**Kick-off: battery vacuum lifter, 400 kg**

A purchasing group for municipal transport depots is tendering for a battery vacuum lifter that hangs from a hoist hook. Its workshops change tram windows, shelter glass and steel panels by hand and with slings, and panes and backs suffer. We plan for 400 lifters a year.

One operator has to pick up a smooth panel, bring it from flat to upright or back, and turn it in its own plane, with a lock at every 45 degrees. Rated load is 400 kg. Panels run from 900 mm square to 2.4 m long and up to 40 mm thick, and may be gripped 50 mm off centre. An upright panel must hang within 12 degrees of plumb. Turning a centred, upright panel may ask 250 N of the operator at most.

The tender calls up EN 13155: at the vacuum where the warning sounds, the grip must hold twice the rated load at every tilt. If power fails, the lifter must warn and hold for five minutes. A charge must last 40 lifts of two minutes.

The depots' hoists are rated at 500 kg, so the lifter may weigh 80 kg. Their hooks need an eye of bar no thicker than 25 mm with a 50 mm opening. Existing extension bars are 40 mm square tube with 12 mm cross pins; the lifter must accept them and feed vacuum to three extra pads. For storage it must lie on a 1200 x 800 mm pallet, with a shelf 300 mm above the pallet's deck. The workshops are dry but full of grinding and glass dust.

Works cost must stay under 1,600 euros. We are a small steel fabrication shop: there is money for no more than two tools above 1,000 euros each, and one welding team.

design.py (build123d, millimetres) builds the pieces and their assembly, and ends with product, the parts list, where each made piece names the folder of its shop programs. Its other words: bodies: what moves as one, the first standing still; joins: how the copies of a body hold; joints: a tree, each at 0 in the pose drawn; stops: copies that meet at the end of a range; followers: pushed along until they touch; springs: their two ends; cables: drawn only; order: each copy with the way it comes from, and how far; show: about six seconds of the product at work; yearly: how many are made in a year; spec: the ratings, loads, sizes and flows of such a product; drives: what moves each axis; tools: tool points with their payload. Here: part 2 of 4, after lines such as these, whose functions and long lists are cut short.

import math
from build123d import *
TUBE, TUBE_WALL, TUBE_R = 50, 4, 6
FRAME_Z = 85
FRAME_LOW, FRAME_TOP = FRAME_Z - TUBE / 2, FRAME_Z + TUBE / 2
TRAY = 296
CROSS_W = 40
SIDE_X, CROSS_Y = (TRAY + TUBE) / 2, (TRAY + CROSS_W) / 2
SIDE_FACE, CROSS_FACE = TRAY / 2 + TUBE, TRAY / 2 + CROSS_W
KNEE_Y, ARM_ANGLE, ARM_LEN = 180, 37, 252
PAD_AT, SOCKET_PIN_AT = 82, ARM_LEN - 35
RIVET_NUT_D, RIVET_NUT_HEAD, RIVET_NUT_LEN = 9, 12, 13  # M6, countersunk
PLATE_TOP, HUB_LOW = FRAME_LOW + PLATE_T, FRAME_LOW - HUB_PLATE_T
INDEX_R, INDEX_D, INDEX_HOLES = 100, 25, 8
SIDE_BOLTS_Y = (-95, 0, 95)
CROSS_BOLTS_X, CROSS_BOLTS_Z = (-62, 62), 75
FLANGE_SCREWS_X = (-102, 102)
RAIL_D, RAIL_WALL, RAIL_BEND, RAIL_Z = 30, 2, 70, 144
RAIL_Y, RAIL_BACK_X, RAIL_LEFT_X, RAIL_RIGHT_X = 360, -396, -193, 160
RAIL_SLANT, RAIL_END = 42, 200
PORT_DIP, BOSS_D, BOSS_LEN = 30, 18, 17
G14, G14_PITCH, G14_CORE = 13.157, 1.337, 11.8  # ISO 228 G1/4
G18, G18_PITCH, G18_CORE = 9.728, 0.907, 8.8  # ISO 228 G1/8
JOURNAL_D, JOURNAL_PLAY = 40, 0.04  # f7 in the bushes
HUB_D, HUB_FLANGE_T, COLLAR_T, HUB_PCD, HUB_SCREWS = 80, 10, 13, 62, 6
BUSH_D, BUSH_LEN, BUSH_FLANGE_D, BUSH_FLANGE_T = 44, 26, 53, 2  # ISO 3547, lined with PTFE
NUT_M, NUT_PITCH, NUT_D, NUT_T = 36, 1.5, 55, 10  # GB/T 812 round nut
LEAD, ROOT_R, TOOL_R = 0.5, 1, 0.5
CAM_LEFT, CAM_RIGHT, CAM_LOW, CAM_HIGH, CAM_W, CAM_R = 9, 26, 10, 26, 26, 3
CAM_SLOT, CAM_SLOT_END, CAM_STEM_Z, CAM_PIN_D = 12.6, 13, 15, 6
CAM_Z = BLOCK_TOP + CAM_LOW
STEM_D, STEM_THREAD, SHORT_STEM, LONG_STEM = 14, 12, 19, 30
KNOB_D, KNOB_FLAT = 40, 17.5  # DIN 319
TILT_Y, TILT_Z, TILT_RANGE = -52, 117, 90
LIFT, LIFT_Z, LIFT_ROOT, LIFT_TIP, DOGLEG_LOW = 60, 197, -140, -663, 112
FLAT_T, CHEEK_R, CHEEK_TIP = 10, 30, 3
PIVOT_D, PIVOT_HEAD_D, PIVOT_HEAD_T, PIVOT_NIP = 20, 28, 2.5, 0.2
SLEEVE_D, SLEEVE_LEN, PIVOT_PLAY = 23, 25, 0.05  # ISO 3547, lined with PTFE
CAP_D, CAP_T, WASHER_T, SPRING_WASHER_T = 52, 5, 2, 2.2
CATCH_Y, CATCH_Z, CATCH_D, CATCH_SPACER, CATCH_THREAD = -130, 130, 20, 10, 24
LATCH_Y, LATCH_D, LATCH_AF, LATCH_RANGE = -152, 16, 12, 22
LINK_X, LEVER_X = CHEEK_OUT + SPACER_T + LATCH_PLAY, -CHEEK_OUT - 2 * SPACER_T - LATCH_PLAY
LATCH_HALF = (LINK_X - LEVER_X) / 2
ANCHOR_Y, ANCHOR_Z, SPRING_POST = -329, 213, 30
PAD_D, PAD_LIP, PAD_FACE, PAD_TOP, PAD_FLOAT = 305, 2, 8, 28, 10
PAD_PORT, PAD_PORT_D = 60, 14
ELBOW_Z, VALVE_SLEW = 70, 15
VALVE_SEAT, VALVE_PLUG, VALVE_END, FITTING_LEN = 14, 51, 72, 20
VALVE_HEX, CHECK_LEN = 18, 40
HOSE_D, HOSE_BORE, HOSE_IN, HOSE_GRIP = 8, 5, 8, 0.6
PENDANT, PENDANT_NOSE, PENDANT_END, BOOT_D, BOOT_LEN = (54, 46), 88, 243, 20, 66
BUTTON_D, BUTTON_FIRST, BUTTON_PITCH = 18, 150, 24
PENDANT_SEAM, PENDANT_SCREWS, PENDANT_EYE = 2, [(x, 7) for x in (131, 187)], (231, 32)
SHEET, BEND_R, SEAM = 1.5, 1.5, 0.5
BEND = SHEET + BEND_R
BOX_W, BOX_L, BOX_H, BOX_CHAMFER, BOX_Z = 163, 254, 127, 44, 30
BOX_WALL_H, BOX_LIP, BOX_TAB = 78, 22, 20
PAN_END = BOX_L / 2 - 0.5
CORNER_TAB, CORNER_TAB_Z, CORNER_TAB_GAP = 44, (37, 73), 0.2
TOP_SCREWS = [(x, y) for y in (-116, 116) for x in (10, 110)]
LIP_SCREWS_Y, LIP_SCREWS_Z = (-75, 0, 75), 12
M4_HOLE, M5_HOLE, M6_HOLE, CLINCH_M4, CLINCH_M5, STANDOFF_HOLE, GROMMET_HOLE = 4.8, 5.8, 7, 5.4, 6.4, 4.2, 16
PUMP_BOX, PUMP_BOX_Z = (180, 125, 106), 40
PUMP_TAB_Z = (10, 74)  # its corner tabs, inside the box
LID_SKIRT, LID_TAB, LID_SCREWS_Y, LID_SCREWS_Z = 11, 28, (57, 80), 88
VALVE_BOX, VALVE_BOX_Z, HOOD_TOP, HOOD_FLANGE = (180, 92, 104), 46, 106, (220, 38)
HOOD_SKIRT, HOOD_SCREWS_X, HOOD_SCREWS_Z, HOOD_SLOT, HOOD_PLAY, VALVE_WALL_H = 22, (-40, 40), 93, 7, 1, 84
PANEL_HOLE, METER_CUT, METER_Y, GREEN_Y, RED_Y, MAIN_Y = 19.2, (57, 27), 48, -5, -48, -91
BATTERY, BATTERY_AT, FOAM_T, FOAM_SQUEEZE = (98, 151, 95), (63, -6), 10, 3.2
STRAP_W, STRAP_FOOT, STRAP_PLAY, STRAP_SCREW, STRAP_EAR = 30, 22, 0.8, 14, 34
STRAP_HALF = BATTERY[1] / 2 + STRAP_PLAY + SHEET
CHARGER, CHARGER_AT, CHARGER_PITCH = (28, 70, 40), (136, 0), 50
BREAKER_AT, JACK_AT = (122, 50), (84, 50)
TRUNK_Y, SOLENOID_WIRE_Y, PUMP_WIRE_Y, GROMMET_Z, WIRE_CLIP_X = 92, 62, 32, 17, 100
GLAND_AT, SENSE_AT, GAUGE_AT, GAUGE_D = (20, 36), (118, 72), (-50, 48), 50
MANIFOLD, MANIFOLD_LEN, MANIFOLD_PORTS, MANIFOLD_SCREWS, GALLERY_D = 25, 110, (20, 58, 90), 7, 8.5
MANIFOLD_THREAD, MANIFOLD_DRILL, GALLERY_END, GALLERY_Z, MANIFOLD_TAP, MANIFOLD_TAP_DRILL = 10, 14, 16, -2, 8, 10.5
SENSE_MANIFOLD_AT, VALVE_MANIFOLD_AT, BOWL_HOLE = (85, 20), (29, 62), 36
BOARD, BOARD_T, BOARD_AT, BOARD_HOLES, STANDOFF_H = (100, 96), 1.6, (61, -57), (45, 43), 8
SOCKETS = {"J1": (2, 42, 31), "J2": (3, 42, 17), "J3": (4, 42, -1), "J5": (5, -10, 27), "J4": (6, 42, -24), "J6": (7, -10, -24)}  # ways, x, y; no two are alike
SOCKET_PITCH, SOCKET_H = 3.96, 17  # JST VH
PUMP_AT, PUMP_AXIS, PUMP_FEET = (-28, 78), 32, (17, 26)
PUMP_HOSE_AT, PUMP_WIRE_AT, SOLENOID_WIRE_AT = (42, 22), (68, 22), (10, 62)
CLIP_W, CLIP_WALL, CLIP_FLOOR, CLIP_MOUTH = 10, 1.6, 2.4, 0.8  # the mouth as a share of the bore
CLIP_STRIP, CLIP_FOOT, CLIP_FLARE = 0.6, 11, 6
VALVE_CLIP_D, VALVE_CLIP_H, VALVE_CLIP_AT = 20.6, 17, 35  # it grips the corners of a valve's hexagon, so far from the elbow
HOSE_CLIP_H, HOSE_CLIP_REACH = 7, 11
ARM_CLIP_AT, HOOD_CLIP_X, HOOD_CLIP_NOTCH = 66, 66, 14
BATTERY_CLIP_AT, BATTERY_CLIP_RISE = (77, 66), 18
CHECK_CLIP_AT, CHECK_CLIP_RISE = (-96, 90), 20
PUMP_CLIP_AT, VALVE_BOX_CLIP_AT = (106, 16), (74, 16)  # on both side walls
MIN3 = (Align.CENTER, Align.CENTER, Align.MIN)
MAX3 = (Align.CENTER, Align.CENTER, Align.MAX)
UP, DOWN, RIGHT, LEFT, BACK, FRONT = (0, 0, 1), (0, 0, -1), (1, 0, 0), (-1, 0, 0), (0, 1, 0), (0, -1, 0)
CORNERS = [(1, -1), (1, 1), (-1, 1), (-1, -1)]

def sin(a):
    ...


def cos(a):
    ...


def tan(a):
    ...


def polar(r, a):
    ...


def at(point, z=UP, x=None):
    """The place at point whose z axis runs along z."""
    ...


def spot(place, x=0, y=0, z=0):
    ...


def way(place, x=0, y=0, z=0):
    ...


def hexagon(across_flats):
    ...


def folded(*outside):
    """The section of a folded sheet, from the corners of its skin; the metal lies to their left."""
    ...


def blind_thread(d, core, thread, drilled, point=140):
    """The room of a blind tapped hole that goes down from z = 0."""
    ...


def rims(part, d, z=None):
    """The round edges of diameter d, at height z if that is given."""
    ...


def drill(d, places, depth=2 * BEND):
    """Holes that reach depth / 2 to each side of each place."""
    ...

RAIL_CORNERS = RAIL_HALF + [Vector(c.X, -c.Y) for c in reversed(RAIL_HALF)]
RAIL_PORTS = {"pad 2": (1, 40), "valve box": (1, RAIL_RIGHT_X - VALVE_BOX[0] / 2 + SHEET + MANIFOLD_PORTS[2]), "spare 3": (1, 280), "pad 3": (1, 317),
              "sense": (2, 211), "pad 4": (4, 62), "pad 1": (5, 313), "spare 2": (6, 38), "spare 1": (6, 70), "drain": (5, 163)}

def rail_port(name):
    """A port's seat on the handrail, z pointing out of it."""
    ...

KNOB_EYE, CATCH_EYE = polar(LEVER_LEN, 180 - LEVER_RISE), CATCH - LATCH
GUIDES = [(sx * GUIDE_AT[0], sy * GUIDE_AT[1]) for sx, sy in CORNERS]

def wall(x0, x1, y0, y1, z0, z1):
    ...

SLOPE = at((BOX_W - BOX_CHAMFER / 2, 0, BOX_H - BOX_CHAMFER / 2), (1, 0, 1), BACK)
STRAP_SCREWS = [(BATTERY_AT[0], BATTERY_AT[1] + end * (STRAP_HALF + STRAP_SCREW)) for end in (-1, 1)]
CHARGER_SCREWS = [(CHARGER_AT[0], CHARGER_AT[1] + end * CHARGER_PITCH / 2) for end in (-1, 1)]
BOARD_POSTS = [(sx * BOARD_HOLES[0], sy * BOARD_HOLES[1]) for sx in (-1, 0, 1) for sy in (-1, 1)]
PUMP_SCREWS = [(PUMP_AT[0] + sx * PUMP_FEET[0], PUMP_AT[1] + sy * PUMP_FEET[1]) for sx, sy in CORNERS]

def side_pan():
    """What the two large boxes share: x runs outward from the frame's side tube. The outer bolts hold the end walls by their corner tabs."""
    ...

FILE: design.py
def make_battery_pan():
    with BuildPart() as p:
        add(side_pan())
        add(drill(CLINCH_M5, STRAP_SCREWS), mode=Mode.SUBTRACT)
        add(drill(M4_HOLE, CHARGER_SCREWS), mode=Mode.SUBTRACT)
        add(drill(12.2, [at((BREAKER_AT[0], PAN_END, BREAKER_AT[1]), BACK)]), mode=Mode.SUBTRACT)
        add(drill(8.2, [at((JACK_AT[0], PAN_END, JACK_AT[1]), BACK)]), mode=Mode.SUBTRACT)
        add(drill(CLINCH_M4, [at((BATTERY_CLIP_AT[0], -PAN_END, BATTERY_CLIP_AT[1]), BACK)]), mode=Mode.SUBTRACT)
    return p.part


def make_control_pan():
    with BuildPart() as p:
        add(side_pan())
        add(drill(STANDOFF_HOLE, [(BOARD_AT[0] + x, BOARD_AT[1] + y) for x, y in BOARD_POSTS]), mode=Mode.SUBTRACT)
        add(drill(GROMMET_HOLE, [at((0, y, GROMMET_Z), RIGHT) for y in (SOLENOID_WIRE_Y, PUMP_WIRE_Y)] + [at((SENSE_AT[0], PAN_END, SENSE_AT[1]), BACK)]), mode=Mode.SUBTRACT)
        add(drill(16.2, [at((GLAND_AT[0], -PAN_END, GLAND_AT[1]), BACK)]), mode=Mode.SUBTRACT)
        add(drill(M4_HOLE, [at((SENSE_MANIFOLD_AT[0] + side * MANIFOLD_SCREWS, PAN_END, SENSE_MANIFOLD_AT[1]), BACK) for side in (1, -1)]), mode=Mode.SUBTRACT)
        mirror(about=Plane.YZ, mode=Mode.REPLACE)
    return p.part


def make_battery_cover():
    skin = folded((BOX_W, 1), (BOX_W, BOX_H - BOX_CHAMFER), (BOX_W - BOX_CHAMFER, BOX_H), (0, BOX_H), (0, BOX_WALL_H + 0.5))
    with BuildPart() as p:
        extrude(Plane.XZ * skin, BOX_L / 2, both=True)
        add(drill(M4_HOLE, [(x, y, BOX_H) for x, y in TOP_SCREWS] + [at((BOX_W, y, LIP_SCREWS_Z), RIGHT) for y in LIP_SCREWS_Y]), mode=Mode.SUBTRACT)
    return p.part


def make_control_cover():
    with BuildPart() as p:
        add(make_battery_cover())
        add(drill(PANEL_HOLE, [SLOPE * Pos(y, 0) for y in (GREEN_Y, RED_Y, MAIN_Y)]), mode=Mode.SUBTRACT)
        with Locations(SLOPE * Pos(METER_Y, 0)):
            Box(*METER_CUT, 2 * BEND, mode=Mode.SUBTRACT)
        add(drill(GAUGE_D + 0.4, [at((BOX_W, *GAUGE_AT), RIGHT)]), mode=Mode.SUBTRACT)
        mirror(about=Plane.YZ, mode=Mode.REPLACE)
    return p.part


def end_pan(size, inner_h, outer_h, low, clip_at):
    """What the two small boxes share: y runs outward from the cross tube. The far wall has holes for the driver."""
    half, depth, high = size[0] / 2, size[1], size[2]
    with BuildPart() as p:
        extrude(Plane.YZ * folded((0, inner_h), (0, 0), (depth, 0), (depth, outer_h)), half - BEND, both=True)
        extrude(Plane.XZ.offset(-BEND) * folded((-half, high), (-half, 0), (half, 0), (half, high)), depth - 2 * BEND, dir=BACK)
        for side in (1, -1):
            add(wall(side * half, side * (half - SHEET), 0, depth, BEND + 1, high))
        add(wall(SHEET + SEAM - half, half - SHEET - SEAM, 0, SHEET, BEND + 1, inner_h))
        add(wall(SHEET + SEAM - half, half - SHEET - SEAM, depth - SHEET, depth, BEND + 1, outer_h))
        add(drill(M6_HOLE, [at((x, 0, CROSS_BOLTS_Z - low), BACK) for x in CROSS_BOLTS_X]), mode=Mode.SUBTRACT)
        add(drill(10, [at((x, depth, CROSS_BOLTS_Z - low), BACK) for x in CROSS_BOLTS_X]), mode=Mode.SUBTRACT)
        add(drill(CLINCH_M4, [at((side * half, *clip_at), RIGHT) for side in (1, -1)]), mode=Mode.SUBTRACT)
    return p.part


LID_HALF = PUMP_BOX[0] / 2 - SHEET
LID_SCREWS = [(side, y) for side in (1, -1) for y in LID_SCREWS_Y]


def make_pump_pan():
    """Its two bolts hold the side walls by their corner tabs, which lap the inner wall."""
    half, knee, (low, high) = PUMP_BOX[0] / 2, SHEET + CORNER_TAB_GAP + BEND, PUMP_TAB_Z
    with BuildPart() as p:
        add(end_pan(PUMP_BOX, PUMP_BOX[2] - SHEET, PUMP_BOX[2] - BEND, PUMP_BOX_Z, PUMP_CLIP_AT))
        for side in (1, -1):
            add(wall(side * half, side * (half - BEND), 0, knee + 1, 0, BEND + 1), mode=Mode.SUBTRACT)
            add(wall(side * half, side * (half - SHEET), 0, knee, 0, high + 2), mode=Mode.SUBTRACT)
            corner = [(side * (half - CORNER_TAB), knee - BEND), (side * half, knee - BEND), (side * half, knee + 1)]
            extrude(Plane.XY.offset(low) * folded(*corner[::side]), high - low, dir=UP)
        add(drill(M6_HOLE, [at((x, BEND, CROSS_BOLTS_Z - PUMP_BOX_Z), BACK) for x in CROSS_BOLTS_X]), mode=Mode.SUBTRACT)
        add(drill(M4_HOLE, [at((side * PUMP_BOX[0] / 2, y, LID_SCREWS_Z), RIGHT) for side, y in LID_SCREWS]), mode=Mode.SUBTRACT)
        add(drill(M5_HOLE, PUMP_SCREWS), mode=Mode.SUBTRACT)
        add(drill(GROMMET_HOLE, [PUMP_HOSE_AT, PUMP_WIRE_AT]), mode=Mode.SUBTRACT)
    return p.part


def make_pump_lid():
    depth, high = PUMP_BOX[1:]
    with BuildPart() as p:
        extrude(Plane.YZ * folded((depth + SHEET + SEAM, high - LID_SKIRT), (depth + SHEET + SEAM, high), (0, high)), LID_HALF - BEND, both=True)
        tabs = folded((LID_HALF, high - LID_TAB), (LID_HALF, high), (-LID_HALF, high), (-LID_HALF, high - LID_TAB))
        extrude(Plane.XZ.offset(-BEND) * tabs, depth - 2 * BEND, dir=BACK)
        add(drill(CLINCH_M4, [at((side * LID_HALF, y, LID_SCREWS_Z), RIGHT) for side, y in LID_SCREWS]), mode=Mode.SUBTRACT)
    return p.part


def make_valve_pan():
    """The outer wall ends under the hood's bends, and the side walls' corners are cut back from them."""
    half, depth, high = VALVE_BOX[0] / 2, *VALVE_BOX[1:]
    y, z = VALVE_MANIFOLD_AT
    with BuildPart() as p:
        add(end_pan(VALVE_BOX, VALVE_WALL_H, HOOD_TOP - BEND - HOOD_PLAY, VALVE_BOX_Z, VALVE_BOX_CLIP_AT))
        chamfer(p.edges().filter_by(Axis.X).group_by(Axis.Z)[-1], BEND)
        add(drill(CLINCH_M4, [at((x, depth, HOOD_SCREWS_Z), BACK) for x in HOOD_SCREWS_X]), mode=Mode.SUBTRACT)
        # Room for the nut of the hood's valve clip
        with BuildSketch(Plane.XZ.offset(-depth)):
            with Locations((HOOD_CLIP_X, high)):
                SlotCenterToCenter(2 * (high - HOOD_SCREWS_Z), HOOD_CLIP_NOTCH, rotation=90)
        extrude(amount=BEND, mode=Mode.SUBTRACT)
        add(drill(M4_HOLE, [at((half, y, z + side * MANIFOLD_SCREWS), RIGHT) for side in (1, -1)]), mode=Mode.SUBTRACT)
        add(drill(GROMMET_HOLE, [at((-half, y + GALLERY_Z, z), RIGHT), at((half - SHEET - MANIFOLD_PORTS[2], depth, z), BACK), at(SOLENOID_WIRE_AT)]), mode=Mode.SUBTRACT)
        # The filter's bowl is seen and unscrewed from below
        add(drill(BOWL_HOLE, [(half - SHEET - MANIFOLD_LEN - FILTER_LEN / 2, y + GALLERY_Z)]), mode=Mode.SUBTRACT)
    return p.part


def make_valve_hood():
    """Its flange is screwed to the back tube and its skirt to the pan, each through slots that let the other seat; its front stands clear of the pan."""
    depth, top, foot, front = VALVE_BOX[1], HOOD_TOP, FRAME_TOP - VALVE_BOX_Z, -SHEET - HOOD_PLAY
    skin = folded((depth + SHEET, top - HOOD_SKIRT), (depth + SHEET, top), (front, top), (front, foot + SHEET), (-HOOD_FLANGE[1], foot + SHEET))
    with BuildPart() as p:
        extrude(Plane.YZ * skin, VALVE_BOX[0] / 2 + 1, both=True)
        add(wall(-HOOD_FLANGE[0] / 2, HOOD_FLANGE[0] / 2, -HOOD_FLANGE[1], front - BEND_R - 1, foot, foot + SHEET))
        with BuildSketch(*[Plane((x, depth, HOOD_SCREWS_Z), UP, BACK) for x in HOOD_SCREWS_X], *[Plane((x, -CROSS_W / 2, foot), BACK, UP) for x in FLANGE_SCREWS_X]):
            SlotOverall(HOOD_SLOT, M4_HOLE)
        extrude(amount=BEND, both=True, mode=Mode.SUBTRACT)
        add(drill(CLINCH_M4, [at((HOOD_CLIP_X, depth, HOOD_SCREWS_Z), BACK)]), mode=Mode.SUBTRACT)
    return p.part


STRAP_HIGH = BATTERY[2] + FOAM_T - FOAM_SQUEEZE + SHEET


def make_battery_strap():
    foot, ear = STRAP_HALF + STRAP_FOOT, BATTERY[0] / 2 + STRAP_PLAY + SHEET
    with BuildPart() as p:
        hat = folded((foot, SHEET), (STRAP_HALF, SHEET), (STRAP_HALF, STRAP_HIGH), (-STRAP_HALF, STRAP_HIGH), (-STRAP_HALF, SHEET), (-foot, SHEET))
        extrude(Plane.YZ * hat, STRAP_W / 2, both=True)
        ears = folded((ear, STRAP_HIGH - STRAP_EAR), (ear, STRAP_HIGH), (-ear, STRAP_HIGH), (-ear, STRAP_HIGH - STRAP_EAR))
        extrude(Plane.XZ * ears, STRAP_W, both=True)
        add(drill(M5_HOLE, [(0, end * (STRAP_HALF + STRAP_SCREW)) for end in (1, -1)]), mode=Mode.SUBTRACT)
    return p.part


def make_battery_pad():
    with BuildPart() as p:
        Box(STRAP_W, BATTERY[1] - 20, FOAM_T, align=MIN3)
    return p.part


def make_manifold():
    """A gallery with three G1/4 ports on top and one at its end; its blind end is screwed to a wall."""
    with BuildPart() as p:
        Box(MANIFOLD_LEN, MANIFOLD, MANIFOLD, align=(Align.MIN, Align.CENTER, Align.CENTER))
        with Locations(at((MANIFOLD_LEN, 0, GALLERY_Z), RIGHT)):
            add(blind_thread(GALLERY_D, GALLERY_D, 1, MANIFOLD_LEN - GALLERY_END), mode=Mode.SUBTRACT)
        with Locations(at((MANIFOLD_LEN, 0, GALLERY_Z), RIGHT), *[at((x, 0, MANIFOLD / 2)) for x in MANIFOLD_PORTS]):
            add(blind_thread(G14, G14_CORE, MANIFOLD_THREAD, MANIFOLD_DRILL), mode=Mode.SUBTRACT)
        with Locations(*[at((0, side * MANIFOLD_SCREWS, 0), LEFT) for side in (1, -1)]):
            add(blind_thread(4, 3.3, MANIFOLD_TAP, MANIFOLD_TAP_DRILL), mode=Mode.SUBTRACT)
    return p.part


def make_relay_board():
    with BuildPart() as p:
        with BuildSketch():
            RectangleRounded(*BOARD, 2)
        extrude(amount=BOARD_T)
        with Locations(*BOARD_POSTS):
            Hole(3.2 / 2)
        for ways, x, y in SOCKETS.values():
            with Locations((x, y)), GridLocations(1, SOCKET_PITCH, 1, ways):
                Hole(1.7 / 2)
    return p.part


# ================================================================ bought parts
def socket_screw(d, length, head, key):
    with BuildPart() as p:
        Cylinder(head / 2, d, align=MIN3)
        chamfer(rims(p.part, head, d), d / 10)
        Cylinder(d / 2, length, align=MAX3)
        extrude(Plane.XY.offset(d) * hexagon(key), -0.55 * d, mode=Mode.SUBTRACT)
    return p.part


def pan_screw(d, length, head, high):
    with BuildPart() as p:
        Cylinder(head / 2, high, align=MIN3)
        fillet(rims(p.part, head, high), high / 2)
        Cylinder(d / 2, length, align=MAX3)
        with Locations(Pos(0, 0, high), Pos(0, 0, high) * Rot(0, 0, 90)):
            Box(d, d / 5, high, mode=Mode.SUBTRACT)
    return p.part


def hex_bolt(d, length, key, high):
    with BuildPart() as p:
        extrude(hexagon(key), high)
        Cylinder(d / 2, length, align=MAX3)
    return p.part


def hex_nut(d, key, high, collar=0):
    with BuildPart() as p:
        extrude(hexagon(key), high)
        if collar:
            Cylinder((key - 1) / 2, high + collar, align=MIN3)
        Hole(d / 2)
    return p.part


def washer(bore, outside, thick):
    with BuildPart() as p:
        Cylinder(outside / 2, thick, align=MIN3)
        Hole(bore / 2)
    return p.part


def clinch_nut(d, shank, body):
    with BuildPart() as p:
        Cylinder(body / 2, 2, align=MIN3)
        Cylinder(shank / 2, 0.9, align=MAX3)
        Hole(d / 2)
    return p.part


def make_spring_washer():  # DIN 127, pressed flat
    with BuildPart() as p:
        add(washer(10.2, 18.1, SPRING_WASHER_T))
        Box(10, 1, 3 * SPRING_WASHER_T, align=(Align.MIN, Align.CENTER, Align.CENTER), mode=Mode.SUBTRACT)
    return p.part


def make_spindle_bush():
    with BuildPart() as p:
        Cylinder(BUSH_FLANGE_D / 2, BUSH_FLANGE_T, align=MAX3)
        Cylinder(BUSH_D / 2, BUSH_LEN - BUSH_FLANGE_T, align=MIN3)
        Hole(JOURNAL_D / 2)
        chamfer(rims(p.part, JOURNAL_D) + rims(p.part, BUSH_D, BUSH_LEN - BUSH_FLANGE_T), LEAD)
    return p.part


def make_pivot_sleeve():
    with BuildPart() as p:
        add(washer(PIVOT_D, SLEEVE_D, SLEEVE_LEN))
        chamfer(p.edges().filter_by(GeomType.CIRCLE), LEAD)
    return p.part


def make_round_nut():
    with BuildPart() as p:
        Cylinder(NUT_D / 2, NUT_T, align=MIN3)
        chamfer(p.edges().filter_by(GeomType.CIRCLE), 1.2)
        Hole(NUT_M / 2)
        with PolarLocations(NUT_D / 2, 4):
            Box(6, 6, 3 * NUT_T, mode=Mode.SUBTRACT)
    return p.part


def make_ball_knob():
    with BuildPart() as p:
        with Locations((0, 0, KNOB_FLAT)):
            Sphere(KNOB_D / 2)
        split(bisect_by=Plane.XY)
        Cylinder(10 / 2, 15, align=MIN3, mode=Mode.SUBTRACT)
    return p.part


def clevis_pin(d, length, head, high, cross_at, cross_d):
    """ISO 2341, form B."""
    with BuildPart() as p:
        Cylinder(head / 2, high, align=MIN3)
        Cylinder(d / 2, length, align=MAX3)
        chamfer(rims(p.part, head, high) + rims(p.part, d, -length), d / 10)
        with Locations(at((0, 0, -cross_at), RIGHT)):
            Hole(cross_d / 2)
    return p.part


def r_clip(pin, wire):
    """The straight leg passes through the pin along x, the bowed one grips it."""
    r, eye = (pin + wire) / 2, 0.4 * pin + wire / 2
    far = -1.3 * pin - wire
    with BuildPart() as p:
        with BuildLine() as path:
            Line((1.3 * pin, 0), (far, 0))
            ThreePointArc((far, 0), (far - eye, eye), (far, 2 * eye))
            Spline((far, 2 * eye), (-r, 0.72 * r), (0, r), (r, 0.66 * r), (1.2 * pin, r), tangents=((1, 0), (1, 1)))
        with BuildSketch(Plane((1.3 * pin, 0, 0), z_dir=LEFT)):
            Circle(wire / 2)
        sweep(path=path.wire())
    return p.part


def dowel(d, length):  # plain to ISO 8734 or grooved to ISO 8740
    with BuildPart() as p:
        Cylinder(d / 2, length, align=MIN3)
        chamfer(p.edges().filter_by(GeomType.CIRCLE), d / 10)
    return p.part


def make_rivet_nut():  # as set in a tube's wall
    with BuildPart() as p:
        Cylinder(RIVET_NUT_D / 2, RIVET_NUT_LEN, align=MAX3)
        Cone(RIVET_NUT_D / 2, RIVET_NUT_HEAD / 2, (RIVET_NUT_HEAD - RIVET_NUT_D) / 2, align=MAX3)
        with Locations((0, 0, -TUBE_WALL)):
            Cylinder(RIVET_NUT_HEAD / 2, 1.5, align=MAX3)
        CounterBoreHole(6 / 2, 7.4 / 2, TUBE_WALL + 1.5)
    return p.part


def make_wire_clip():  # hangs the battery's leads under the tray
    drop = FRAME_LOW - BOX_Z - GROMMET_Z
    with BuildPart() as p:
        Box(19, 19, 2, align=MAX3)
        Box(8, 4, drop, align=MAX3)
        with Locations(at((0, 0, -drop), RIGHT)):
            Cylinder(12 / 2, 8)
            Hole(9 / 2)
    return p.part


def make_valve_clip():  # spring strip; the valve lies along x, over the screw
    r, foot = VALVE_CLIP_D / 2, CLIP_FOOT / 2
    with BuildPart() as p:
        with BuildSketch(Plane.YZ):
            for skin, mode in ((CLIP_STRIP, Mode.ADD), (0, Mode.SUBTRACT)):
                mouth, lip = CLIP_MOUTH * r + skin, VALVE_CLIP_H + r * math.sqrt(1 - CLIP_MOUTH ** 2)
                half = [(foot + skin, CLIP_STRIP - skin), (foot + skin, VALVE_CLIP_H), (mouth, lip), (mouth + CLIP_FLARE / 2, lip + CLIP_FLARE)]
                Polygon(*half, *[(-y, z) for y, z in reversed(half)], align=None, mode=mode)
                with Locations((0, VALVE_CLIP_H)):
                    Circle(r + skin, mode=mode)
        extrude(amount=CLIP_W / 2, both=True)
        Hole(4.3 / 2)
    return p.part


def make_hose_clip():  # the hose lies along x, beside the screw
    mouth = CLIP_MOUTH * HOSE_D / 2
    with BuildPart() as p:
        with BuildSketch(Plane.YZ):
            with Locations((HOSE_CLIP_REACH, HOSE_CLIP_H)):
                Rectangle(HOSE_D, HOSE_CLIP_H, align=(Align.CENTER, Align.MAX))
                Circle(HOSE_D / 2 + CLIP_WALL)
                Circle(HOSE_D / 2, mode=Mode.SUBTRACT)
                Polygon((mouth, 0), (mouth, mouth), (2 * mouth, HOSE_D), (-2 * mouth, HOSE_D), (-mouth, mouth), (-mouth, 0), align=None, mode=Mode.SUBTRACT)
        extrude(amount=CLIP_W / 2, both=True)
        with BuildSketch():
            Circle(CLIP_W / 2)
            Rectangle(CLIP_W, HOSE_CLIP_REACH, align=(Align.CENTER, Align.MIN))
        extrude(amount=CLIP_FLOOR)
        Hole(4.3 / 2)
    return p.part


def make_hose_fitting():
    with BuildPart() as p:
        Cylinder(G14 / 2, 8, align=MAX3)
        extrude(hexagon(15), 5)
        Cylinder(10 / 2, FITTING_LEN, align=MIN3)
        extrude(Plane.XY.offset(9) * hexagon(12), 8)
        with Locations((0, 0, FITTING_LEN)):
            CounterBoreHole(HOSE_BORE / 2, (HOSE_D - HOSE_GRIP) / 2, HOSE_IN)
    return p.part


def make_blank_plug():
    with BuildPart() as p:
        Cylinder(G14 / 2, 8, align=MAX3)
        extrude(hexagon(17), 5)
    return p.part


def make_pad_screen():  # in each pad's port
    with BuildPart() as p:
        Cylinder(G18 / 2, 5, align=MAX3)
        Cylinder(12 / 2, 3, align=MIN3)
        extrude(hexagon(5), 5, both=True, mode=Mode.SUBTRACT)
    return p.part


ELBOW_TAIL = ELBOW_Z - PAD_TOP


def make_elbow():
    with BuildPart() as p:
        with BuildSketch(Plane.XZ):
            Polygon((0, 0), (0, -ELBOW_TAIL - 8), (G18 / 2, -ELBOW_TAIL - 8), (G18 / 2, -ELBOW_TAIL), (5.5, -ELBOW_TAIL), (5, -ELBOW_TAIL + 6), (7, 0), align=None)
        revolve(axis=Axis.Z)
        with Locations(at((-10, 0, 0), RIGHT)):
            barrel = Cylinder(19 / 2, 10 + VALVE_SEAT, align=MIN3, mode=Mode.PRIVATE)
        add(barrel.fillet(7, barrel.edges().filter_by(GeomType.CIRCLE).sort_by(Axis.X)[:1]))
        Cylinder(5 / 2, 2 * ELBOW_TAIL, align=MAX3, mode=Mode.SUBTRACT)
        with Locations(at((VALVE_SEAT, 0, 0), RIGHT)):
            CounterBoreHole(6 / 2, G14 / 2, 10, VALVE_SEAT + 3)
    return p.part


def make_port_cap():
    with BuildPart() as p:
        Cylinder(12.5 / 2, 12, align=MAX3)
        fillet(rims(p.part, 12.5, -12), 2)
        Hole(G18 / 2, 9.5)
    return p.part


def make_ball_valve():
    with BuildPart() as p:
        with Locations(at((VALVE_SEAT, 0, 0), RIGHT)):
            Cylinder(G14 / 2, 8, align=MAX3)
            Cylinder(11 / 2, VALVE_END - VALVE_SEAT, align=MIN3)
        extrude(Plane.YZ.offset(VALVE_SEAT) * hexagon(15), 6)
        extrude(Plane.YZ.offset(VALVE_END) * hexagon(VALVE_HEX), 2 * (VALVE_PLUG - VALVE_END))
        with Locations(at((VALVE_END, 0, 0), RIGHT)):
            CounterBoreHole(6 / 2, G14 / 2, 9.5)
        with Locations((VALVE_PLUG, 0, 0)):
            Cylinder(12 / 2, 12, mode=Mode.SUBTRACT)
            Cylinder(6 / 2, 12, align=MIN3, mode=Mode.SUBTRACT)
    return p.part


def make_valve_handle():
    with BuildPart() as p:
        Cylinder(11.9 / 2, 11.9)
        Cylinder(5.9 / 2, 12, align=MIN3)
        with Locations(at((0, 0, 0), RIGHT)):
            Hole(6 / 2)
        with BuildSketch(Plane.XY.offset(9.5)):
            with Locations((6, 0)):
                RectangleRounded(30, 13, 5)
        extrude(amount=13, taper=8)
        # The head of the screw that holds it on the stem
        with Locations((0, 0, 22.5)):
            Cylinder(7 / 2, 2, align=MAX3, mode=Mode.SUBTRACT)
            Cylinder(5.6 / 2, 2, align=MAX3)
            with PolarLocations(0, 2, angular_range=180):
                Box(3, 0.6, 2, mode=Mode.SUBTRACT)
    return p.part


def make_check_valve():
    with BuildPart() as p:
        extrude(hexagon(VALVE_HEX), CHECK_LEN / 2, both=True)
        with Locations((0, 0, CHECK_LEN / 2), at((0, 0, -CHECK_LEN / 2), DOWN)):
            CounterBoreHole(6 / 2, G14 / 2, 9.5)
    return p.part


FILTER_LEN = 34  # the filter, in the valve box


def make_filter():
    """Along z from its male port; the bowl hangs to -x."""
    with BuildPart() as p:
        Cylinder(G14 / 2, 8, align=MAX3)
        Box(24, 24, FILTER_LEN, align=MIN3)
        bowl = Plane((-12, 0, FILTER_LEN / 2), z_dir=LEFT)
        extrude(bowl * hexagon(26), 18)
        with Locations(bowl):
            Cylinder(22 / 2, 28, align=MIN3)
        with Locations((0, 0, FILTER_LEN)):
            CounterBoreHole(6 / 2, G14 / 2, 9.5)
    return p.part


def make_solenoid_valve():
    with BuildPart() as p:
        Cylinder(G14 / 2, 8, align=MAX3)
        extrude(hexagon(19), 16)
        with Locations((0, 0, 16)):
            Cylinder(26 / 2, 26, align=MIN3)
            Cylinder(10 / 2, 31, align=MIN3)
        with Locations((-13, 0, 30)):
            Box(12, 12, 12)
        Hole(4 / 2, 12)
        with Locations(at((0, 0, 9), RIGHT)):
            Cylinder(4 / 2, 12, align=MIN3, mode=Mode.SUBTRACT)
    return p.part


SWITCH_TERMINAL = (26, 0, 43)  # the vacuum switches, in the control box


def make_vacuum_switch():
    with BuildPart() as p:
        Cylinder(G14 / 2, 8, align=MAX3)
        extrude(hexagon(17), 7)
        with Locations((0, 0, 7)):
            Cylinder(25 / 2, 25, align=MIN3)
        with Locations((0, 0, 32)):
            Box(46, 17, 20, align=MIN3)
        with Locations(SWITCH_TERMINAL):
            Box(6, 12, 5, align=(Align.MAX, Align.CENTER, Align.CENTER))
        Hole(4 / 2, 10)
    return p.part


LOAD_TERMINAL = (-16, 0, 30)  # the load switch, in the valve box


def make_load_switch():
    with BuildPart() as p:
        Cylinder(G14 / 2, 8, align=MAX3)
        extrude(hexagon(19), 8)
        with Locations((0, 0, 8)):
            Cylinder(22 / 2, 30, align=MIN3)
        with Locations(LOAD_TERMINAL):
            Box(8, 10, 6, align=(Align.MIN, Align.CENTER, Align.CENTER))
        Hole(4 / 2, 6)
    return p.part


def barbs(half):
    """Two spring catches behind a panel, half from the middle."""
    with BuildPart() as p:
        with BuildSketch(Plane.XZ):
            Polygon((half - 1, -SHEET), (half - 1, -SHEET - 6), (half + 0.6, -SHEET), align=None)
            mirror(about=Plane.YZ)
        extrude(amount=3, both=True)
    return p.part


GAUGE_BACK = 38  # the gauge, in the control box's outer wall


def make_vacuum_gauge():
    with BuildPart() as p:
        Cylinder(GAUGE_D / 2 + 3, 5, align=MIN3)
        fillet(rims(p.part, GAUGE_D + 6, 5), 2)
        Cylinder(GAUGE_D / 2, 22, align=MAX3)
        extrude(hexagon(17), -GAUGE_BACK)
        add(barbs(GAUGE_D / 2 + 0.2))
        with Locations((0, 0, 3)):
            Cylinder(GAUGE_D / 2 - 2, 3, align=MIN3, mode=Mode.SUBTRACT)
            Box(2 * GAUGE_D / 3, 1.5, 1, align=MIN3)
            with PolarLocations(GAUGE_D / 2 - 5, 11, angular_range=270, endpoint=True):
                Box(4, 0.8, 0.6, mode=Mode.SUBTRACT)
        with Locations(at((0, 0, -GAUGE_BACK), DOWN)):
            CounterBoreHole(5 / 2, G14 / 2, 9.5, 14)
    return p.part


METER_BACK, PANEL_BACK = 24, 33


def make_battery_gauge():
    with BuildPart() as p:
        with BuildSketch():
            RectangleRounded(METER_CUT[0] + 5, METER_CUT[1] + 5, 2)
        extrude(amount=7, taper=5)
        Box(METER_CUT[0] - 0.4, METER_CUT[1] - 0.4, METER_BACK - 5, align=MAX3)
        Box(10, 6, METER_BACK, align=MAX3)
        add(barbs(METER_CUT[0] / 2))
        with Locations((0, 0, 7)):
            Box(METER_CUT[0] - 10, METER_CUT[1] - 8, 1, mode=Mode.SUBTRACT)
    return p.part


def panel_part(dome):
    """A 19 mm lamp or button with two tags."""
    with BuildPart() as p:
        Cylinder(23 / 2, 3, align=MIN3)
        Cylinder(15 / 2, 3 + dome, align=MIN3)
        chamfer(rims(p.part, 23, 3) + rims(p.part, 15, 3 + dome), 1)
        Cylinder(19 / 2, 16, align=MAX3)
        Cylinder(17 / 2, PANEL_BACK - 6, align=MAX3)
        with Locations((2, 0), (-2, 0)):
            Box(0.8, 4.8, PANEL_BACK, align=MAX3)
    return p.part


def make_breaker():
    with BuildPart() as p:
        Cylinder(12 / 2, 10, align=MIN3)
        Cylinder(7 / 2, 15, align=MIN3)
        Box(29, 14, 26, align=MAX3)
        with Locations((8, 0), (-8, 0)):
            Box(0.8, 6.3, 34, align=MAX3)
    return p.part


def make_charge_socket():
    with BuildPart() as p:
        Cylinder(10 / 2, 2, align=MIN3)
        Cylinder(8 / 2, 8, align=MAX3)
        Cylinder(6.5 / 2, 13, align=MAX3)
        with Locations((0, 0, 2)):
            Hole(5.6 / 2, 9)
    return p.part


def make_gland():
    with BuildPart() as p:
        Cylinder(16 / 2, 8, align=MAX3)
        extrude(hexagon(19), 3.5)
        Cylinder(15.2 / 2, 25, align=MIN3)
        with Locations((0, 0, 5.5)):
            Cylinder(21.2 / 2, 14, align=MIN3)
        Hole(8.4 / 2)
    return p.part


def make_grommet():
    with BuildPart() as p:
        Cylinder(GROMMET_HOLE / 2, SHEET, align=MAX3)
        with Locations((0, 0, 0), at((0, 0, -SHEET), DOWN)):
            Cylinder(GROMMET_HOLE / 2 + 1.5, 1.5, align=MIN3)
        Hole(11 / 2)
    return p.part


BATTERY_POLES = [(side * 36, BATTERY[1] / 2 - 8, BATTERY[2] + 4) for side in (1, -1)]


def make_battery():  # a 12 V 12 Ah block with 6.3 mm tabs
    with BuildPart() as p:
        with BuildSketch():
            RectangleRounded(*BATTERY[:2], 3)
        extrude(amount=BATTERY[2])
        for pole in BATTERY_POLES:
            with Locations(pole):
                Box(6.3, 14, 0.8, align=(Align.CENTER, Align.MAX, Align.CENTER))
            with Locations((pole[0], pole[1] - 12, BATTERY[2])):
                Box(6.3, 4, 4, align=MIN3)
    return p.part


def make_charger():
    with BuildPart() as p:
        Box(*CHARGER, align=MIN3)
        with Locations((0, 0, CHARGER[2])):
            with GridLocations(6, 1, 4, 1):
                Box(2.5, CHARGER[1] - 24, 6, mode=Mode.SUBTRACT)
        with Locations(*[at((0, end * CHARGER_PITCH / 2, 0), DOWN) for end in (1, -1)]):
            Hole(4 / 2, 8)
    return p.part


MOTOR_D, MOTOR_LEN, CRANKCASE = 52, 74, 52  # the pump, in the front box

PUMP_PORTS = [(CRANKCASE / 2 + 8, y, PUMP_AXIS + 39) for y in (-13, 13)]  # inlet and outlet, G1/4
PUMP_LEAD = (CRANKCASE / 2 + MOTOR_LEN - 8, -MOTOR_D / 2 - 2, PUMP_AXIS)


def make_pump():
    """Crankcase on its foot, the diaphragm head above it, the motor along +x."""
    with BuildPart() as p:
        Box(2 * PUMP_FEET[0] + 14, 2 * PUMP_FEET[1] + 12, 8, align=MIN3)
        with Locations((0, 0, 6)):
            Box(CRANKCASE, CRANKCASE, PUMP_AXIS + 22, align=MIN3)
        with Locations(at((CRANKCASE / 2, 0, PUMP_AXIS), RIGHT)):
            Cylinder(MOTOR_D / 2, MOTOR_LEN, align=MIN3)
        with BuildSketch(Plane.XY.offset(PUMP_AXIS + 28)):
            RectangleRounded(62, 62, 8)
        extrude(amount=22)
        with Locations((0, 0, PUMP_AXIS + 50)):
            with GridLocations(48, 48, 2, 2):
                Cylinder(8 / 2, 3, align=MIN3)
        with Locations(*[at(port, RIGHT) for port in PUMP_PORTS]):
            Cylinder(19 / 2, 6, align=MAX3)
            CounterBoreHole(6 / 2, G14 / 2, 9.5, 20)
        with Locations(at(PUMP_LEAD, FRONT)):
            Cylinder(9 / 2, 4, align=MAX3)
        with Locations(at((CRANKCASE / 2, 0, PUMP_AXIS), RIGHT) * Pos(0, 0, MOTOR_LEN / 2)):
            Cylinder(36 / 2, MOTOR_LEN - 20, mode=Mode.SUBTRACT)
            Cylinder(8 / 2, MOTOR_LEN + 2, mode=Mode.SUBTRACT)
        with Locations(*[at((sx * PUMP_FEET[0], sy * PUMP_FEET[1], 0), DOWN) for sx, sy in CORNERS]):
            Hole(5 / 2, 7.5)
    return p.part


def make_pump_rotor():
    with BuildPart() as p:
        Cylinder(35 / 2, MOTOR_LEN - 20.2)
        with PolarLocations(35 / 2, 6):
            Box(8, 2.5, MOTOR_LEN, mode=Mode.SUBTRACT)
        Cylinder(7.94 / 2, MOTOR_LEN)
    return p.part


def plug_and_socket(ways):  # JST VH
    with BuildPart() as p:
        Box(8.5, ways * SOCKET_PITCH, SOCKET_H, align=MIN3)
        with Locations((8.5 / 2, 0, 4)):
            Box(3, ways * SOCKET_PITCH - 3, 10, align=MIN3)
        with GridLocations(1, SOCKET_PITCH, 1, ways):
            Box(1.1, 1.1, 3.7, align=MAX3)
    return p.part


BUTTONS = [at((BUTTON_FIRST + k * BUTTON_PITCH, -PENDANT[0] / 2, 0), FRONT) for k in range(4)]
WINDOW = at((BUTTON_FIRST - 28, -PENDANT[0] / 2, 0), FRONT, RIGHT)


def make_pendant():
    """Along x from the tip of its boot; the buttons face -y."""
    wide, high = PENDANT
    with BuildPart() as p:
        for x, w, h, r in ((PENDANT_NOSE, 30, 28, 10), (PENDANT_NOSE + 18, wide, high, 6)):
            with BuildSketch(Plane.YZ.offset(x)):
                RectangleRounded(w, h, r)
        loft()
        with BuildSketch(Plane.YZ.offset(PENDANT_NOSE + 18)):
            RectangleRounded(wide, high, 6)
        extrude(amount=PENDANT_END - PENDANT_NOSE - 18)
        fillet(p.faces().sort_by(Axis.X)[-1].edges(), 4)
        with Locations(((PENDANT_NOSE + PENDANT_END) / 2 + 8, -8, 0)):
            Box(PENDANT_END - PENDANT_NOSE - 30, 12, high + 2)
        with BuildSketch(Plane.XZ.offset(-PENDANT_SEAM)):
            with Locations(((PENDANT_NOSE + 18 + PENDANT_END) / 2, 0)):
                Rectangle(PENDANT_END - PENDANT_NOSE - 16, high + 2)
                RectangleRounded(PENDANT_END - PENDANT_NOSE - 20, high - 2, 3, mode=Mode.SUBTRACT)
            with Locations((PENDANT_NOSE + 18, 0)):
                Rectangle(10, high - 2, mode=Mode.SUBTRACT)
        extrude(amount=0.4, both=True, mode=Mode.SUBTRACT)
        with BuildSketch(Plane.XY.offset(high / 2 - 7)):
            with Locations((PENDANT_EYE[0], wide / 2)):
                SlotCenterToCenter(2 * PENDANT_EYE[1] - wide, 14, rotation=90)
        extrude(amount=3, both=True)
        with Locations(PENDANT_EYE):
            Hole(6 / 2)
        with Locations(*[(*screw, high / 2) for screw in PENDANT_SCREWS]):
            Hole(6 / 2, 2)
        with Locations(at((BOOT_LEN, 0, 0), RIGHT)):
            Cylinder(16 / 2, PENDANT_NOSE - BOOT_LEN, align=MIN3)
        extrude(Plane.YZ.offset(PENDANT_NOSE) * hexagon(22), -10)
        with Locations(*BUTTONS):
            Hole(BUTTON_D / 2, 4)
        with Locations(WINDOW):
            Box(11, 24, 2, mode=Mode.SUBTRACT)
    return p.part


def make_pendant_button():
    with BuildPart() as p:
        with Locations((0, 0, -4)):
            Cylinder(BUTTON_D / 2, 7, align=MIN3)
        fillet(rims(p.part, BUTTON_D, 3), 2)
    return p.part


def make_pendant_screw():
    with BuildPart() as p:
        Cylinder(6 / 2, 2.4, align=MIN3)
        fillet(rims(p.part, 6, 2.4), 1)
        with Locations(Pos(0, 0, 2.4), Pos(0, 0, 2.4) * Rot(0, 0, 90)):
            Box(3, 0.6, 2, mode=Mode.SUBTRACT)
    return p.part


def make_pendant_window():
    with BuildPart() as p:
        Box(11, 24, 2)
    return p.part


def make_pendant_boot():
    with BuildPart() as p:
        Cylinder(BOOT_D / 2, BOOT_LEN, align=MIN3)
        chamfer(rims(p.part, BOOT_D), 1.5)
        Hole(8 / 2, 10)
    return p.part


# ================================================================ places
def arm_place(sx, sy):
    """At the knee, x along the arm and y toward the lifter's middle plane."""
    return at((sx * SIDE_X, sy * KNEE_Y, FRAME_Z), (0, 0, sx * sy), (sx * sin(ARM_ANGLE), sy * cos(ARM_ANGLE), 0))


def pad_place(sx, sy):
    arm = arm_place(sx, sy)
    return at(spot(arm, PAD_AT) - Vector(0, 0, FRAME_Z), UP, way(arm, sx * sy))


def post_place(sx, sy):
    """Where the handrail's slant crosses the arm."""
    corner, run = Vector(RAIL_RIGHT_X if sx > 0 else RAIL_LEFT_X, sy * RAIL_Y), Vector(sx * cos(RAIL_SLANT), -sy * sin(RAIL_SLANT))
    arm = arm_place(sx, sy)
    along = run.cross(corner - arm.position).Z / run.cross(way(arm, 1)).Z
    return at(spot(arm, along) + Vector(0, 0, TUBE / 2), UP, run)


def across(x, y=TILT_Y, z=TILT_Z, side=1):
    """A place on the tilt joint's side: its z runs along x, its x along y."""
    return at((x, y, z), (side, 0, 0), BACK)


def upright(point, toward, roll=0):
    """x runs toward there, z as nearly up as it can, then rolled."""
    x = Vector(toward).normalized()
    return at(point, Vector(UP) - x * x.Z, x) * Rot(roll, 0, 0)


def on_left(x, y, z=0):
    return Vector(-SIDE_FACE - x, y, BOX_Z + z)


def on_right(x, y, z=0):
    return Vector(SIDE_FACE + x, y, BOX_Z + z)


ARMS, PADS = [arm_place(*c) for c in CORNERS], [pad_place(*c) for c in CORNERS]
RAIL = Pos(0, 0, RAIL_Z)
RAIL_ENDS = [RAIL * at(a, a - b) for a, b in (RAIL_CORNERS[:2], RAIL_CORNERS[:-3:-1])]
PORTS = {name: RAIL * rail_port(name) for name in RAIL_PORTS}
CAM = Pos(0, INDEX_R, CAM_Z)
CAM_STEM = CAM * at((CAM_RIGHT + SHORT_STEM / 2, 0, CAM_STEM_Z), RIGHT)
CAM_PIN = CAM * at((0, CAM_W / 2, 0), BACK, RIGHT)
LEVER_STEM = across(LEVER_X - FLAT_T - LONG_STEM / 2, LATCH_Y + KNOB_EYE.X, LIFT_Z + KNOB_EYE.Y, -1)
LATCH_ENDS, CATCH_ENDS = ([across((LINK_X + LEVER_X) / 2, y, z, side) for side in (1, -1)] for y, z in ((LATCH_Y, LIFT_Z), (CATCH_Y, CATCH_Z)))
LATCH_SEATS = [end * Pos(0, 0, LATCH_HALF + FLAT_T) for end in LATCH_ENDS + CATCH_ENDS]
LATCH_NUTS = [seat * Pos(0, 0, under) for seat, under in zip(LATCH_SEATS, (WASHER_T, WASHER_T, CATCH_SPACER, WASHER_T))]
ANCHOR = at((0, ANCHOR_Y, ANCHOR_Z), RIGHT)
SADDLE_BOLTS = [pad * at((0, 0, FRAME_Z), FRONT, RIGHT) for pad in PADS]  # the head lies away from the elbow, so that the bolt can be drawn
SOCKET_PINS = [at(spot(arm, SOCKET_PIN_AT, TUBE / 2), way(arm, 0, 1), UP) for arm in ARMS]
PAD_VALVES = [upright(spot(pad, 0, PAD_PORT, ELBOW_Z), (-sx * sin(VALVE_SLEW), sy * cos(VALVE_SLEW), 0)) for pad, (sx, sy) in zip(PADS, CORNERS)]
PENDANT_AT = upright((264, -349, 125), (cos(31), sin(31), -tan(5)), -5)

RIGHT_BOX, LEFT_BOX = Pos(on_right(0, 0)), Pos(on_left(0, 0))
PUMP_PAN, VALVE_PAN = Pos(0, -CROSS_FACE, PUMP_BOX_Z) * Rot(0, 0, 180), Pos(0, CROSS_FACE, VALVE_BOX_Z)
# The spare valves, for extension pads, are capped; they and the check valve are stowed in clips under the lift arm's sweep instead of lying loose
VALVE_CLIPS = [at(on_right(BATTERY_CLIP_AT[0], -PAN_END, BATTERY_CLIP_AT[1]), FRONT, (-cos(BATTERY_CLIP_RISE), 0, sin(BATTERY_CLIP_RISE))),
               at(spot(ARMS[0], ARM_CLIP_AT, 0, -TUBE / 2), UP, LEFT),
               VALVE_PAN * at((HOOD_CLIP_X, VALVE_BOX[1] + SHEET, HOOD_SCREWS_Z), BACK, LEFT),
               at((CHECK_CLIP_AT[0], TRAY / 2, CHECK_CLIP_AT[1]), FRONT, (-cos(CHECK_CLIP_RISE), 0, sin(CHECK_CLIP_RISE)))]
SPARE_VALVES, SPARE_ELBOWS = ([clip * Pos(-VALVE_CLIP_AT, 0, VALVE_CLIP_H) * Rot(roll, 0, 0) for clip, roll in zip(VALVE_CLIPS, rolls)]
                              for rolls in ((60, -60, -30), (85, -70, -30)))
VALVES = PAD_VALVES + SPARE_VALVES
CHECK = VALVE_CLIPS[3] * at((0, 0, VALVE_CLIP_H), RIGHT, BACK)
# One hose clip for each pad, on the nearer side wall of a small box, with its jaws above its screw
HOSE_CLIPS = [at((sx * box[0] / 2, sy * (CROSS_FACE + clip[0]), low + clip[1]), (sx, 0, 0), (0, sx, 0)) for sx, sy in CORNERS
              for box, low, clip in [(VALVE_BOX, VALVE_BOX_Z, VALVE_BOX_CLIP_AT) if sy > 0 else (PUMP_BOX, PUMP_BOX_Z, PUMP_CLIP_AT)]]
PANEL = at(on_left(SLOPE.position.X, 0, SLOPE.position.Z), (-1, 0, 1), BACK)
LAMPS = [PANEL * Pos(y, 0) for y in (MAIN_Y, GREEN_Y, RED_Y)]
GAUGE = at(on_left(BOX_W, *GAUGE_AT), LEFT, BACK)
GLAND = at(on_left(GLAND_AT[0], -PAN_END, GLAND_AT[1]), FRONT, RIGHT)
BOARD_PLACE = Pos(on_left(*BOARD_AT, STANDOFF_H))
PLUGS = {ref: BOARD_PLACE * Pos(x, y, BOARD_T) for ref, (_, x, y) in SOCKETS.items()}
BATTERY_PLACE = Pos(on_right(*BATTERY_AT, SHEET))
CHARGER_PLACE = Pos(on_right(*CHARGER_AT, SHEET))
BREAKER = at(on_right(BREAKER_AT[0], PAN_END - SHEET, BREAKER_AT[1]), BACK, RIGHT)
JACK = at(on_right(JACK_AT[0], PAN_END, JACK_AT[1]), BACK, RIGHT)
PUMP = PUMP_PAN * Pos(*PUMP_AT, SHEET)
ROTOR = PUMP * at(((CRANKCASE + MOTOR_LEN) / 2, 0, PUMP_AXIS), RIGHT)
SENSE_MANIFOLD = at(on_left(SENSE_MANIFOLD_AT[0], PAN_END - SHEET, SENSE_MANIFOLD_AT[1]), UP, FRONT)
VALVE_MANIFOLD = VALVE_PAN * at((VALVE_BOX[0] / 2 - SHEET, *VALVE_MANIFOLD_AT), BACK, LEFT)
MANIFOLDS = [SENSE_MANIFOLD, VALVE_MANIFOLD]
SENSE_PORTS, VALVE_PORTS = ([m * at((x, 0, MANIFOLD / 2), UP, BACK) for x in MANIFOLD_PORTS] + [m * at((MANIFOLD_LEN, 0, GALLERY_Z), RIGHT, BACK)] for m in MANIFOLDS)
FILTER = at(VALVE_PORTS[3].position, LEFT, UP)
LOAD_SWITCH, SOLENOID = (at(port.position, BACK, UP) for port in VALVE_PORTS[:2])

FITTINGS = {name: port * Pos(0, 0, BOSS_LEN) for name, port in PORTS.items()}
DRAIN = FITTINGS.pop("drain")
RAIL_FITTINGS = list(FITTINGS)
FITTINGS |= {f"valve {k}": valve * at((VALVE_END, 0, 0), RIGHT, BACK) for k, valve in enumerate(VALVES, 1)}
FITTINGS |= {"check in": CHECK * Pos(0, 0, CHECK_LEN / 2), "check out": CHECK * at((0, 0, -CHECK_LEN / 2), DOWN, RIGHT)}
FITTINGS |= {"sense in": SENSE_PORTS[2], "gauge": SENSE_PORTS[3], "rail in": VALVE_PORTS[2], "filter out": FILTER * Pos(0, 0, FILTER_LEN)}
FITTINGS |= {"pump in": PUMP * at(PUMP_PORTS[0], RIGHT, UP), "gauge in": GAUGE * at((0, 0, -GAUGE_BACK), DOWN, RIGHT)}

# Screws: the place of each head, z pointing out.
HUB_BOLTS = [at((*list(polar(HUB_PCD / 2, k * 360 / HUB_SCREWS))[:2], HUB_LOW - HUB_FLANGE_T), DOWN) for k in range(HUB_SCREWS)]
GUIDE_SLEEVES = [pad * Pos(*g, PAD_TOP) for pad in PADS for g in GUIDES]
RIVET_NUTS = [at(side(0, y, FRAME_Z - BOX_Z), out) for side, out in ((on_right, RIGHT), (on_left, LEFT)) for y in SIDE_BOLTS_Y]
RIVET_NUTS += [pan * at((x, 0, CROSS_BOLTS_Z - pan.position.Z), BACK) for pan in (PUMP_PAN, VALVE_PAN) for x in CROSS_BOLTS_X]
TAB_GRIP = 2 * SHEET + CORNER_TAB_GAP
PAN_GRIPS = [TAB_GRIP if y else SHEET for y in 2 * SIDE_BOLTS_Y] + [grip for grip in (TAB_GRIP, SHEET) for _ in CROSS_BOLTS_X]
PAN_BOLTS = [nut * Pos(0, 0, grip) for nut, grip in zip(RIVET_NUTS, PAN_GRIPS)]
COVER_SCREWS = [place for side, out in ((on_right, RIGHT), (on_left, LEFT))
                for place in [at(side(x, y, BOX_H)) for x, y in TOP_SCREWS] + [at(side(BOX_W, y, LIP_SCREWS_Z), out) for y in LIP_SCREWS_Y]]
COVER_SCREWS += [PUMP_PAN * at((side * PUMP_BOX[0] / 2, y, LID_SCREWS_Z), (side, 0, 0)) for side, y in LID_SCREWS]
COVER_SCREWS += [VALVE_PAN * at((x, VALVE_BOX[1] + SHEET, HOOD_SCREWS_Z), BACK) for x in HOOD_SCREWS_X]
COVER_NUTS = [screw * at((0, 0, -2 * SHEET), DOWN) for screw in COVER_SCREWS]
CLIP_SCREWS = [clip * Pos(0, 0, floor) for clips, floor in ((HOSE_CLIPS, CLIP_FLOOR), (VALVE_CLIPS, CLIP_STRIP)) for clip in clips]
CLIP_NUTS = [clip * at((0, 0, -SHEET), DOWN) for clip in [*HOSE_CLIPS, VALVE_CLIPS[0], VALVE_CLIPS[2]]]
UNIT_SCREWS = [at(on_right(*s), DOWN) for s in CHARGER_SCREWS] + [m * at((-SHEET, side * MANIFOLD_SCREWS, 0), LEFT) for m in MANIFOLDS for side in (1, -1)]
M5_SCREWS = [at(on_right(*s, 2 * SHEET)) for s in STRAP_SCREWS] + [PUMP_PAN * at(s, DOWN) for s in PUMP_SCREWS]
FLANGE_SCREWS = [at((x, CROSS_Y, FRAME_TOP + SHEET)) for x in FLANGE_SCREWS_X]
GROMMETS = [at(on_right(0, TRUNK_Y, GROMMET_Z), LEFT), *[at(on_left(0, y, GROMMET_Z), RIGHT) for y in (TRUNK_Y, SOLENOID_WIRE_Y, PUMP_WIRE_Y)],
            at(on_left(SENSE_AT[0], PAN_END, SENSE_AT[1]), BACK), PUMP_PAN * at(PUMP_HOSE_AT, DOWN), PUMP_PAN * at(PUMP_WIRE_AT, DOWN), VALVE_PAN * at(SOLENOID_WIRE_AT, DOWN),
            at((-VALVE_BOX[0] / 2, *list(FILTER.position)[1:]), LEFT), at((VALVE_PORTS[2].position.X, CROSS_FACE + VALVE_BOX[1], VALVE_PORTS[2].position.Z), BACK)]


# ================================================================ hoses and wires
COIL_R, BEND_DIAMETERS = 26, 3.3


def leave(place, x=0, y=0, z=FITTING_LEN, toward=UP):
    """A station: a point on a cable and the way that it runs there."""
    return spot(place, x, y, z), way(place, *toward)


def enter(place, x=0, y=0, z=FITTING_LEN, toward=UP):
    return spot(place, x, y, z), -way(place, *toward)


def through(place, sense, x=0, y=0, reach=4):
    """Straight through a grommet, along its z (sense 1) or against it."""
    return [(spot(place, x, y, sense * s - SHEET / 2), way(place, 0, 0, sense)) for s in (-reach, reach)]


def clipped(k, sense):
    """Straight through the hose clip of pad k, along its x (sense 1) or against it."""
    return through(HOSE_CLIPS[k - 1] * at((SHEET / 2, HOSE_CLIP_REACH, HOSE_CLIP_H), RIGHT), sense, reach=CLIP_W / 2)


def coil(start, end, turns, phase, r=COIL_R):
    """Stations at each eighth of a turn; negative turns wind to the left."""
    axis = Vector(end) - Vector(start)
    place, hand, steps = at(start, axis, axis.cross(Vector(0.1, 0.2, 1))), math.copysign(1, turns), round(8 * abs(turns))
    lead = axis.length / (2 * math.pi * abs(turns))
    angles = [phase + hand * 45 * k for k in range(steps + 1)]
    return [(spot(place, r * cos(a), r * sin(a), axis.length * k / steps), way(place, -hand * r * sin(a), hand * r * cos(a), lead).normalized()) for k, a in enumerate(angles)]


def hank(turns, step, *ring):
    """The spare length of a cable, laid turn beside turn."""
    return [tuple(Vector(p) + Vector(step) * k) for k in range(turns) for p in ring]


def bend(point, before, after, r):
    """Stations along an arc of radius r that turns from one direction to another."""
    angle = before.get_angle(after)
    if angle < 1:
        return [(point, before)]
    inward, steps = (after - before * cos(angle)).normalized(), math.ceil(angle / 45)
    return [(point + (before * sin(a) + inward * (1 - cos(a))) * r, before * cos(a) + inward * sin(a)) for a in (angle * k / steps for k in range(steps + 1))]


def link(a, b, r):
    """From one station to the next: one free curve where that bends gently enough, else an arc, a straight and an arc."""
    line = (b[0] - a[0]).normalized()
    sharpest = max((line * 6 - near * 4 - far * 2).length for near, far in ((a[1], b[1]), (b[1], a[1]))) / (b[0] - a[0]).length
    if sharpest * r < 1.1 and max(line.get_angle(a[1]), line.get_angle(b[1])) < 55:
        return [a]
    for _ in range(60):
        first, last = bend(a[0], a[1], line, r), bend(b[0], -b[1], -line, r)
        line = (line * 3 * r + last[-1][0] - first[-1][0]).normalized()
    return first + [(p, -d) for p, d in last[:0:-1]]


def cable(d, finish, *stations, first="frame", last="frame"):
    """Through stations and plain points; first and last name the bodies that its ends move with."""
    points = [s[0] if len(s) == 2 else Vector(s) for s in stations]
    known = [s if len(s) == 2 else (points[k], ((points[k] - points[k - 1]).normalized() + (points[k + 1] - points[k]).normalized()).normalized()) for k, s in enumerate(stations)]
    laid = [s for a, b in zip(known, known[1:]) for s in link(a, b, BEND_DIAMETERS * d)] + known[-1:]
    kept = [s for s, after in zip(laid, laid[1:]) if (after[0] - s[0]).length > 1.5] + laid[-1:]
    bodies = [first] * 2 + ["frame"] * (len(kept) - 3) + [last]
    return {"d": d, "finish": finish, "through": [[bodies[k], [round(v, 2) for v in p], [round(v, 4) for v in w]] for k, (p, w) in enumerate(kept)]}


def make_suction_hose():
    """The short hose from the filter, over the frame's corner to the check valve."""
    start, end = FITTINGS["filter out"], FITTINGS["check in"]
    run = cable(HOSE_D, CLEAR, leave(start, z=FITTING_LEN - HOSE_IN), leave(start), *through(GROMMETS[8], 1), (-153, 180, 120), (-155, 145, 120),
                enter(end), enter(end, z=FITTING_LEN - HOSE_IN))
    points, ways = zip(*[(Vector(point) - start.position, Vector(toward)) for _, point, toward in run["through"]])
    with BuildPart() as p:
        with BuildLine() as path:
            for k in range(len(points) - 1):
                Spline(*points[k:k + 2], tangents=ways[k:k + 2])
        with BuildSketch(Plane(points[0], z_dir=ways[0])):
            Circle(HOSE_D / 2)
            Circle(HOSE_BORE / 2, mode=Mode.SUBTRACT)
        sweep(path=path.wire())
    return p.part


CLEAR, RED, BLACK, GREY = "clear", "red plastic", "black rubber", "grey plastic"
# The coiled hoses lie lower than the top of the handrail and none passes over it, so that the lift arm sweeps clear of them
CABLES = [
    # pad 1
    cable(HOSE_D, CLEAR, leave(FITTINGS["valve 1"]), (152, -414, 43), (186, -389, 30), (132, -337, 54), *clipped(1, 1),
          *coil((124, -273, 72), (120, -250, 88), -2.5, 120), enter(FITTINGS["pad 1"]), first="pad 1"),
    # pad 2
    cable(HOSE_D, CLEAR, leave(FITTINGS["valve 2"]), (108, 384, 71), (98, 313, 72), *clipped(2, -1), *coil((133, 228, 114), (148, 269, 107), -3.5, 59),
          enter(FITTINGS["pad 2"]), first="pad 2"),
    # pad 3
    cable(HOSE_D, CLEAR, leave(FITTINGS["valve 3"]), (-98, 281, 73), *clipped(3, 1), *coil((-141, 228, 114), (-137, 283, 124), 3, 75), enter(FITTINGS["pad 3"]), first="pad 3"),
    # pad 4
    cable(HOSE_D, CLEAR, leave(FITTINGS["valve 4"]), *coil((-201, -380, 49), (-136, -357, 60), -2, 279), *clipped(4, -1),
          *coil((-128, -264, 107), (-140, -214, 126), 3, 121), (-225, -195, 115), enter(FITTINGS["pad 4"]), first="pad 4"),
    cable(HOSE_D, CLEAR, leave(FITTINGS["valve 5"]), *coil((175, -176, 121), (166, -179, 142), -2.25, 242), (165, -253, 110), enter(FITTINGS["spare 1"])),  # spare 1
    cable(HOSE_D, CLEAR, leave(FITTINGS["valve 6"]), *coil((132, -252, 138), (122, -255, 124), -2, 328), enter(FITTINGS["spare 2"])),  # spare 2
    cable(HOSE_D, CLEAR, leave(FITTINGS["valve 7"]), *coil((-17, 322, 118), (-74, 317, 117), 4.5, 256), enter(FITTINGS["spare 3"])),  # spare 3
    cable(HOSE_D, CLEAR, leave(FITTINGS["sense"]), *through(GROMMETS[4], -1), (-319, 68, 115), enter(FITTINGS["sense in"])),  # to switches and gauge
    # What leads to the control cover has a loop
    cable(HOSE_D, CLEAR, leave(FITTINGS["gauge"]), (Vector(-283, -33, 80), Vector(UP)), (-275, -36, 122), (-235, -43, 129), (-228, -48, 90), enter(FITTINGS["gauge in"])),
    cable(HOSE_D, CLEAR, leave(FITTINGS["valve box"]), *through(GROMMETS[9], -1), enter(FITTINGS["rail in"])),  # to release valve and filter
    # check valve to pump
    cable(HOSE_D, CLEAR, leave(FITTINGS["check out"]), (-36, 121, 48), (-38, 67, 35), (-42, -18, 30), (-48, -134, 23), *through(GROMMETS[5], -1),
          enter(FITTINGS["pump in"])),
    cable(3, RED, leave(BATTERY_PLACE, *BATTERY_POLES[0], BACK), (322, 84, 114), enter(BREAKER, 8, 0, -34, DOWN)),  # battery plus to breaker
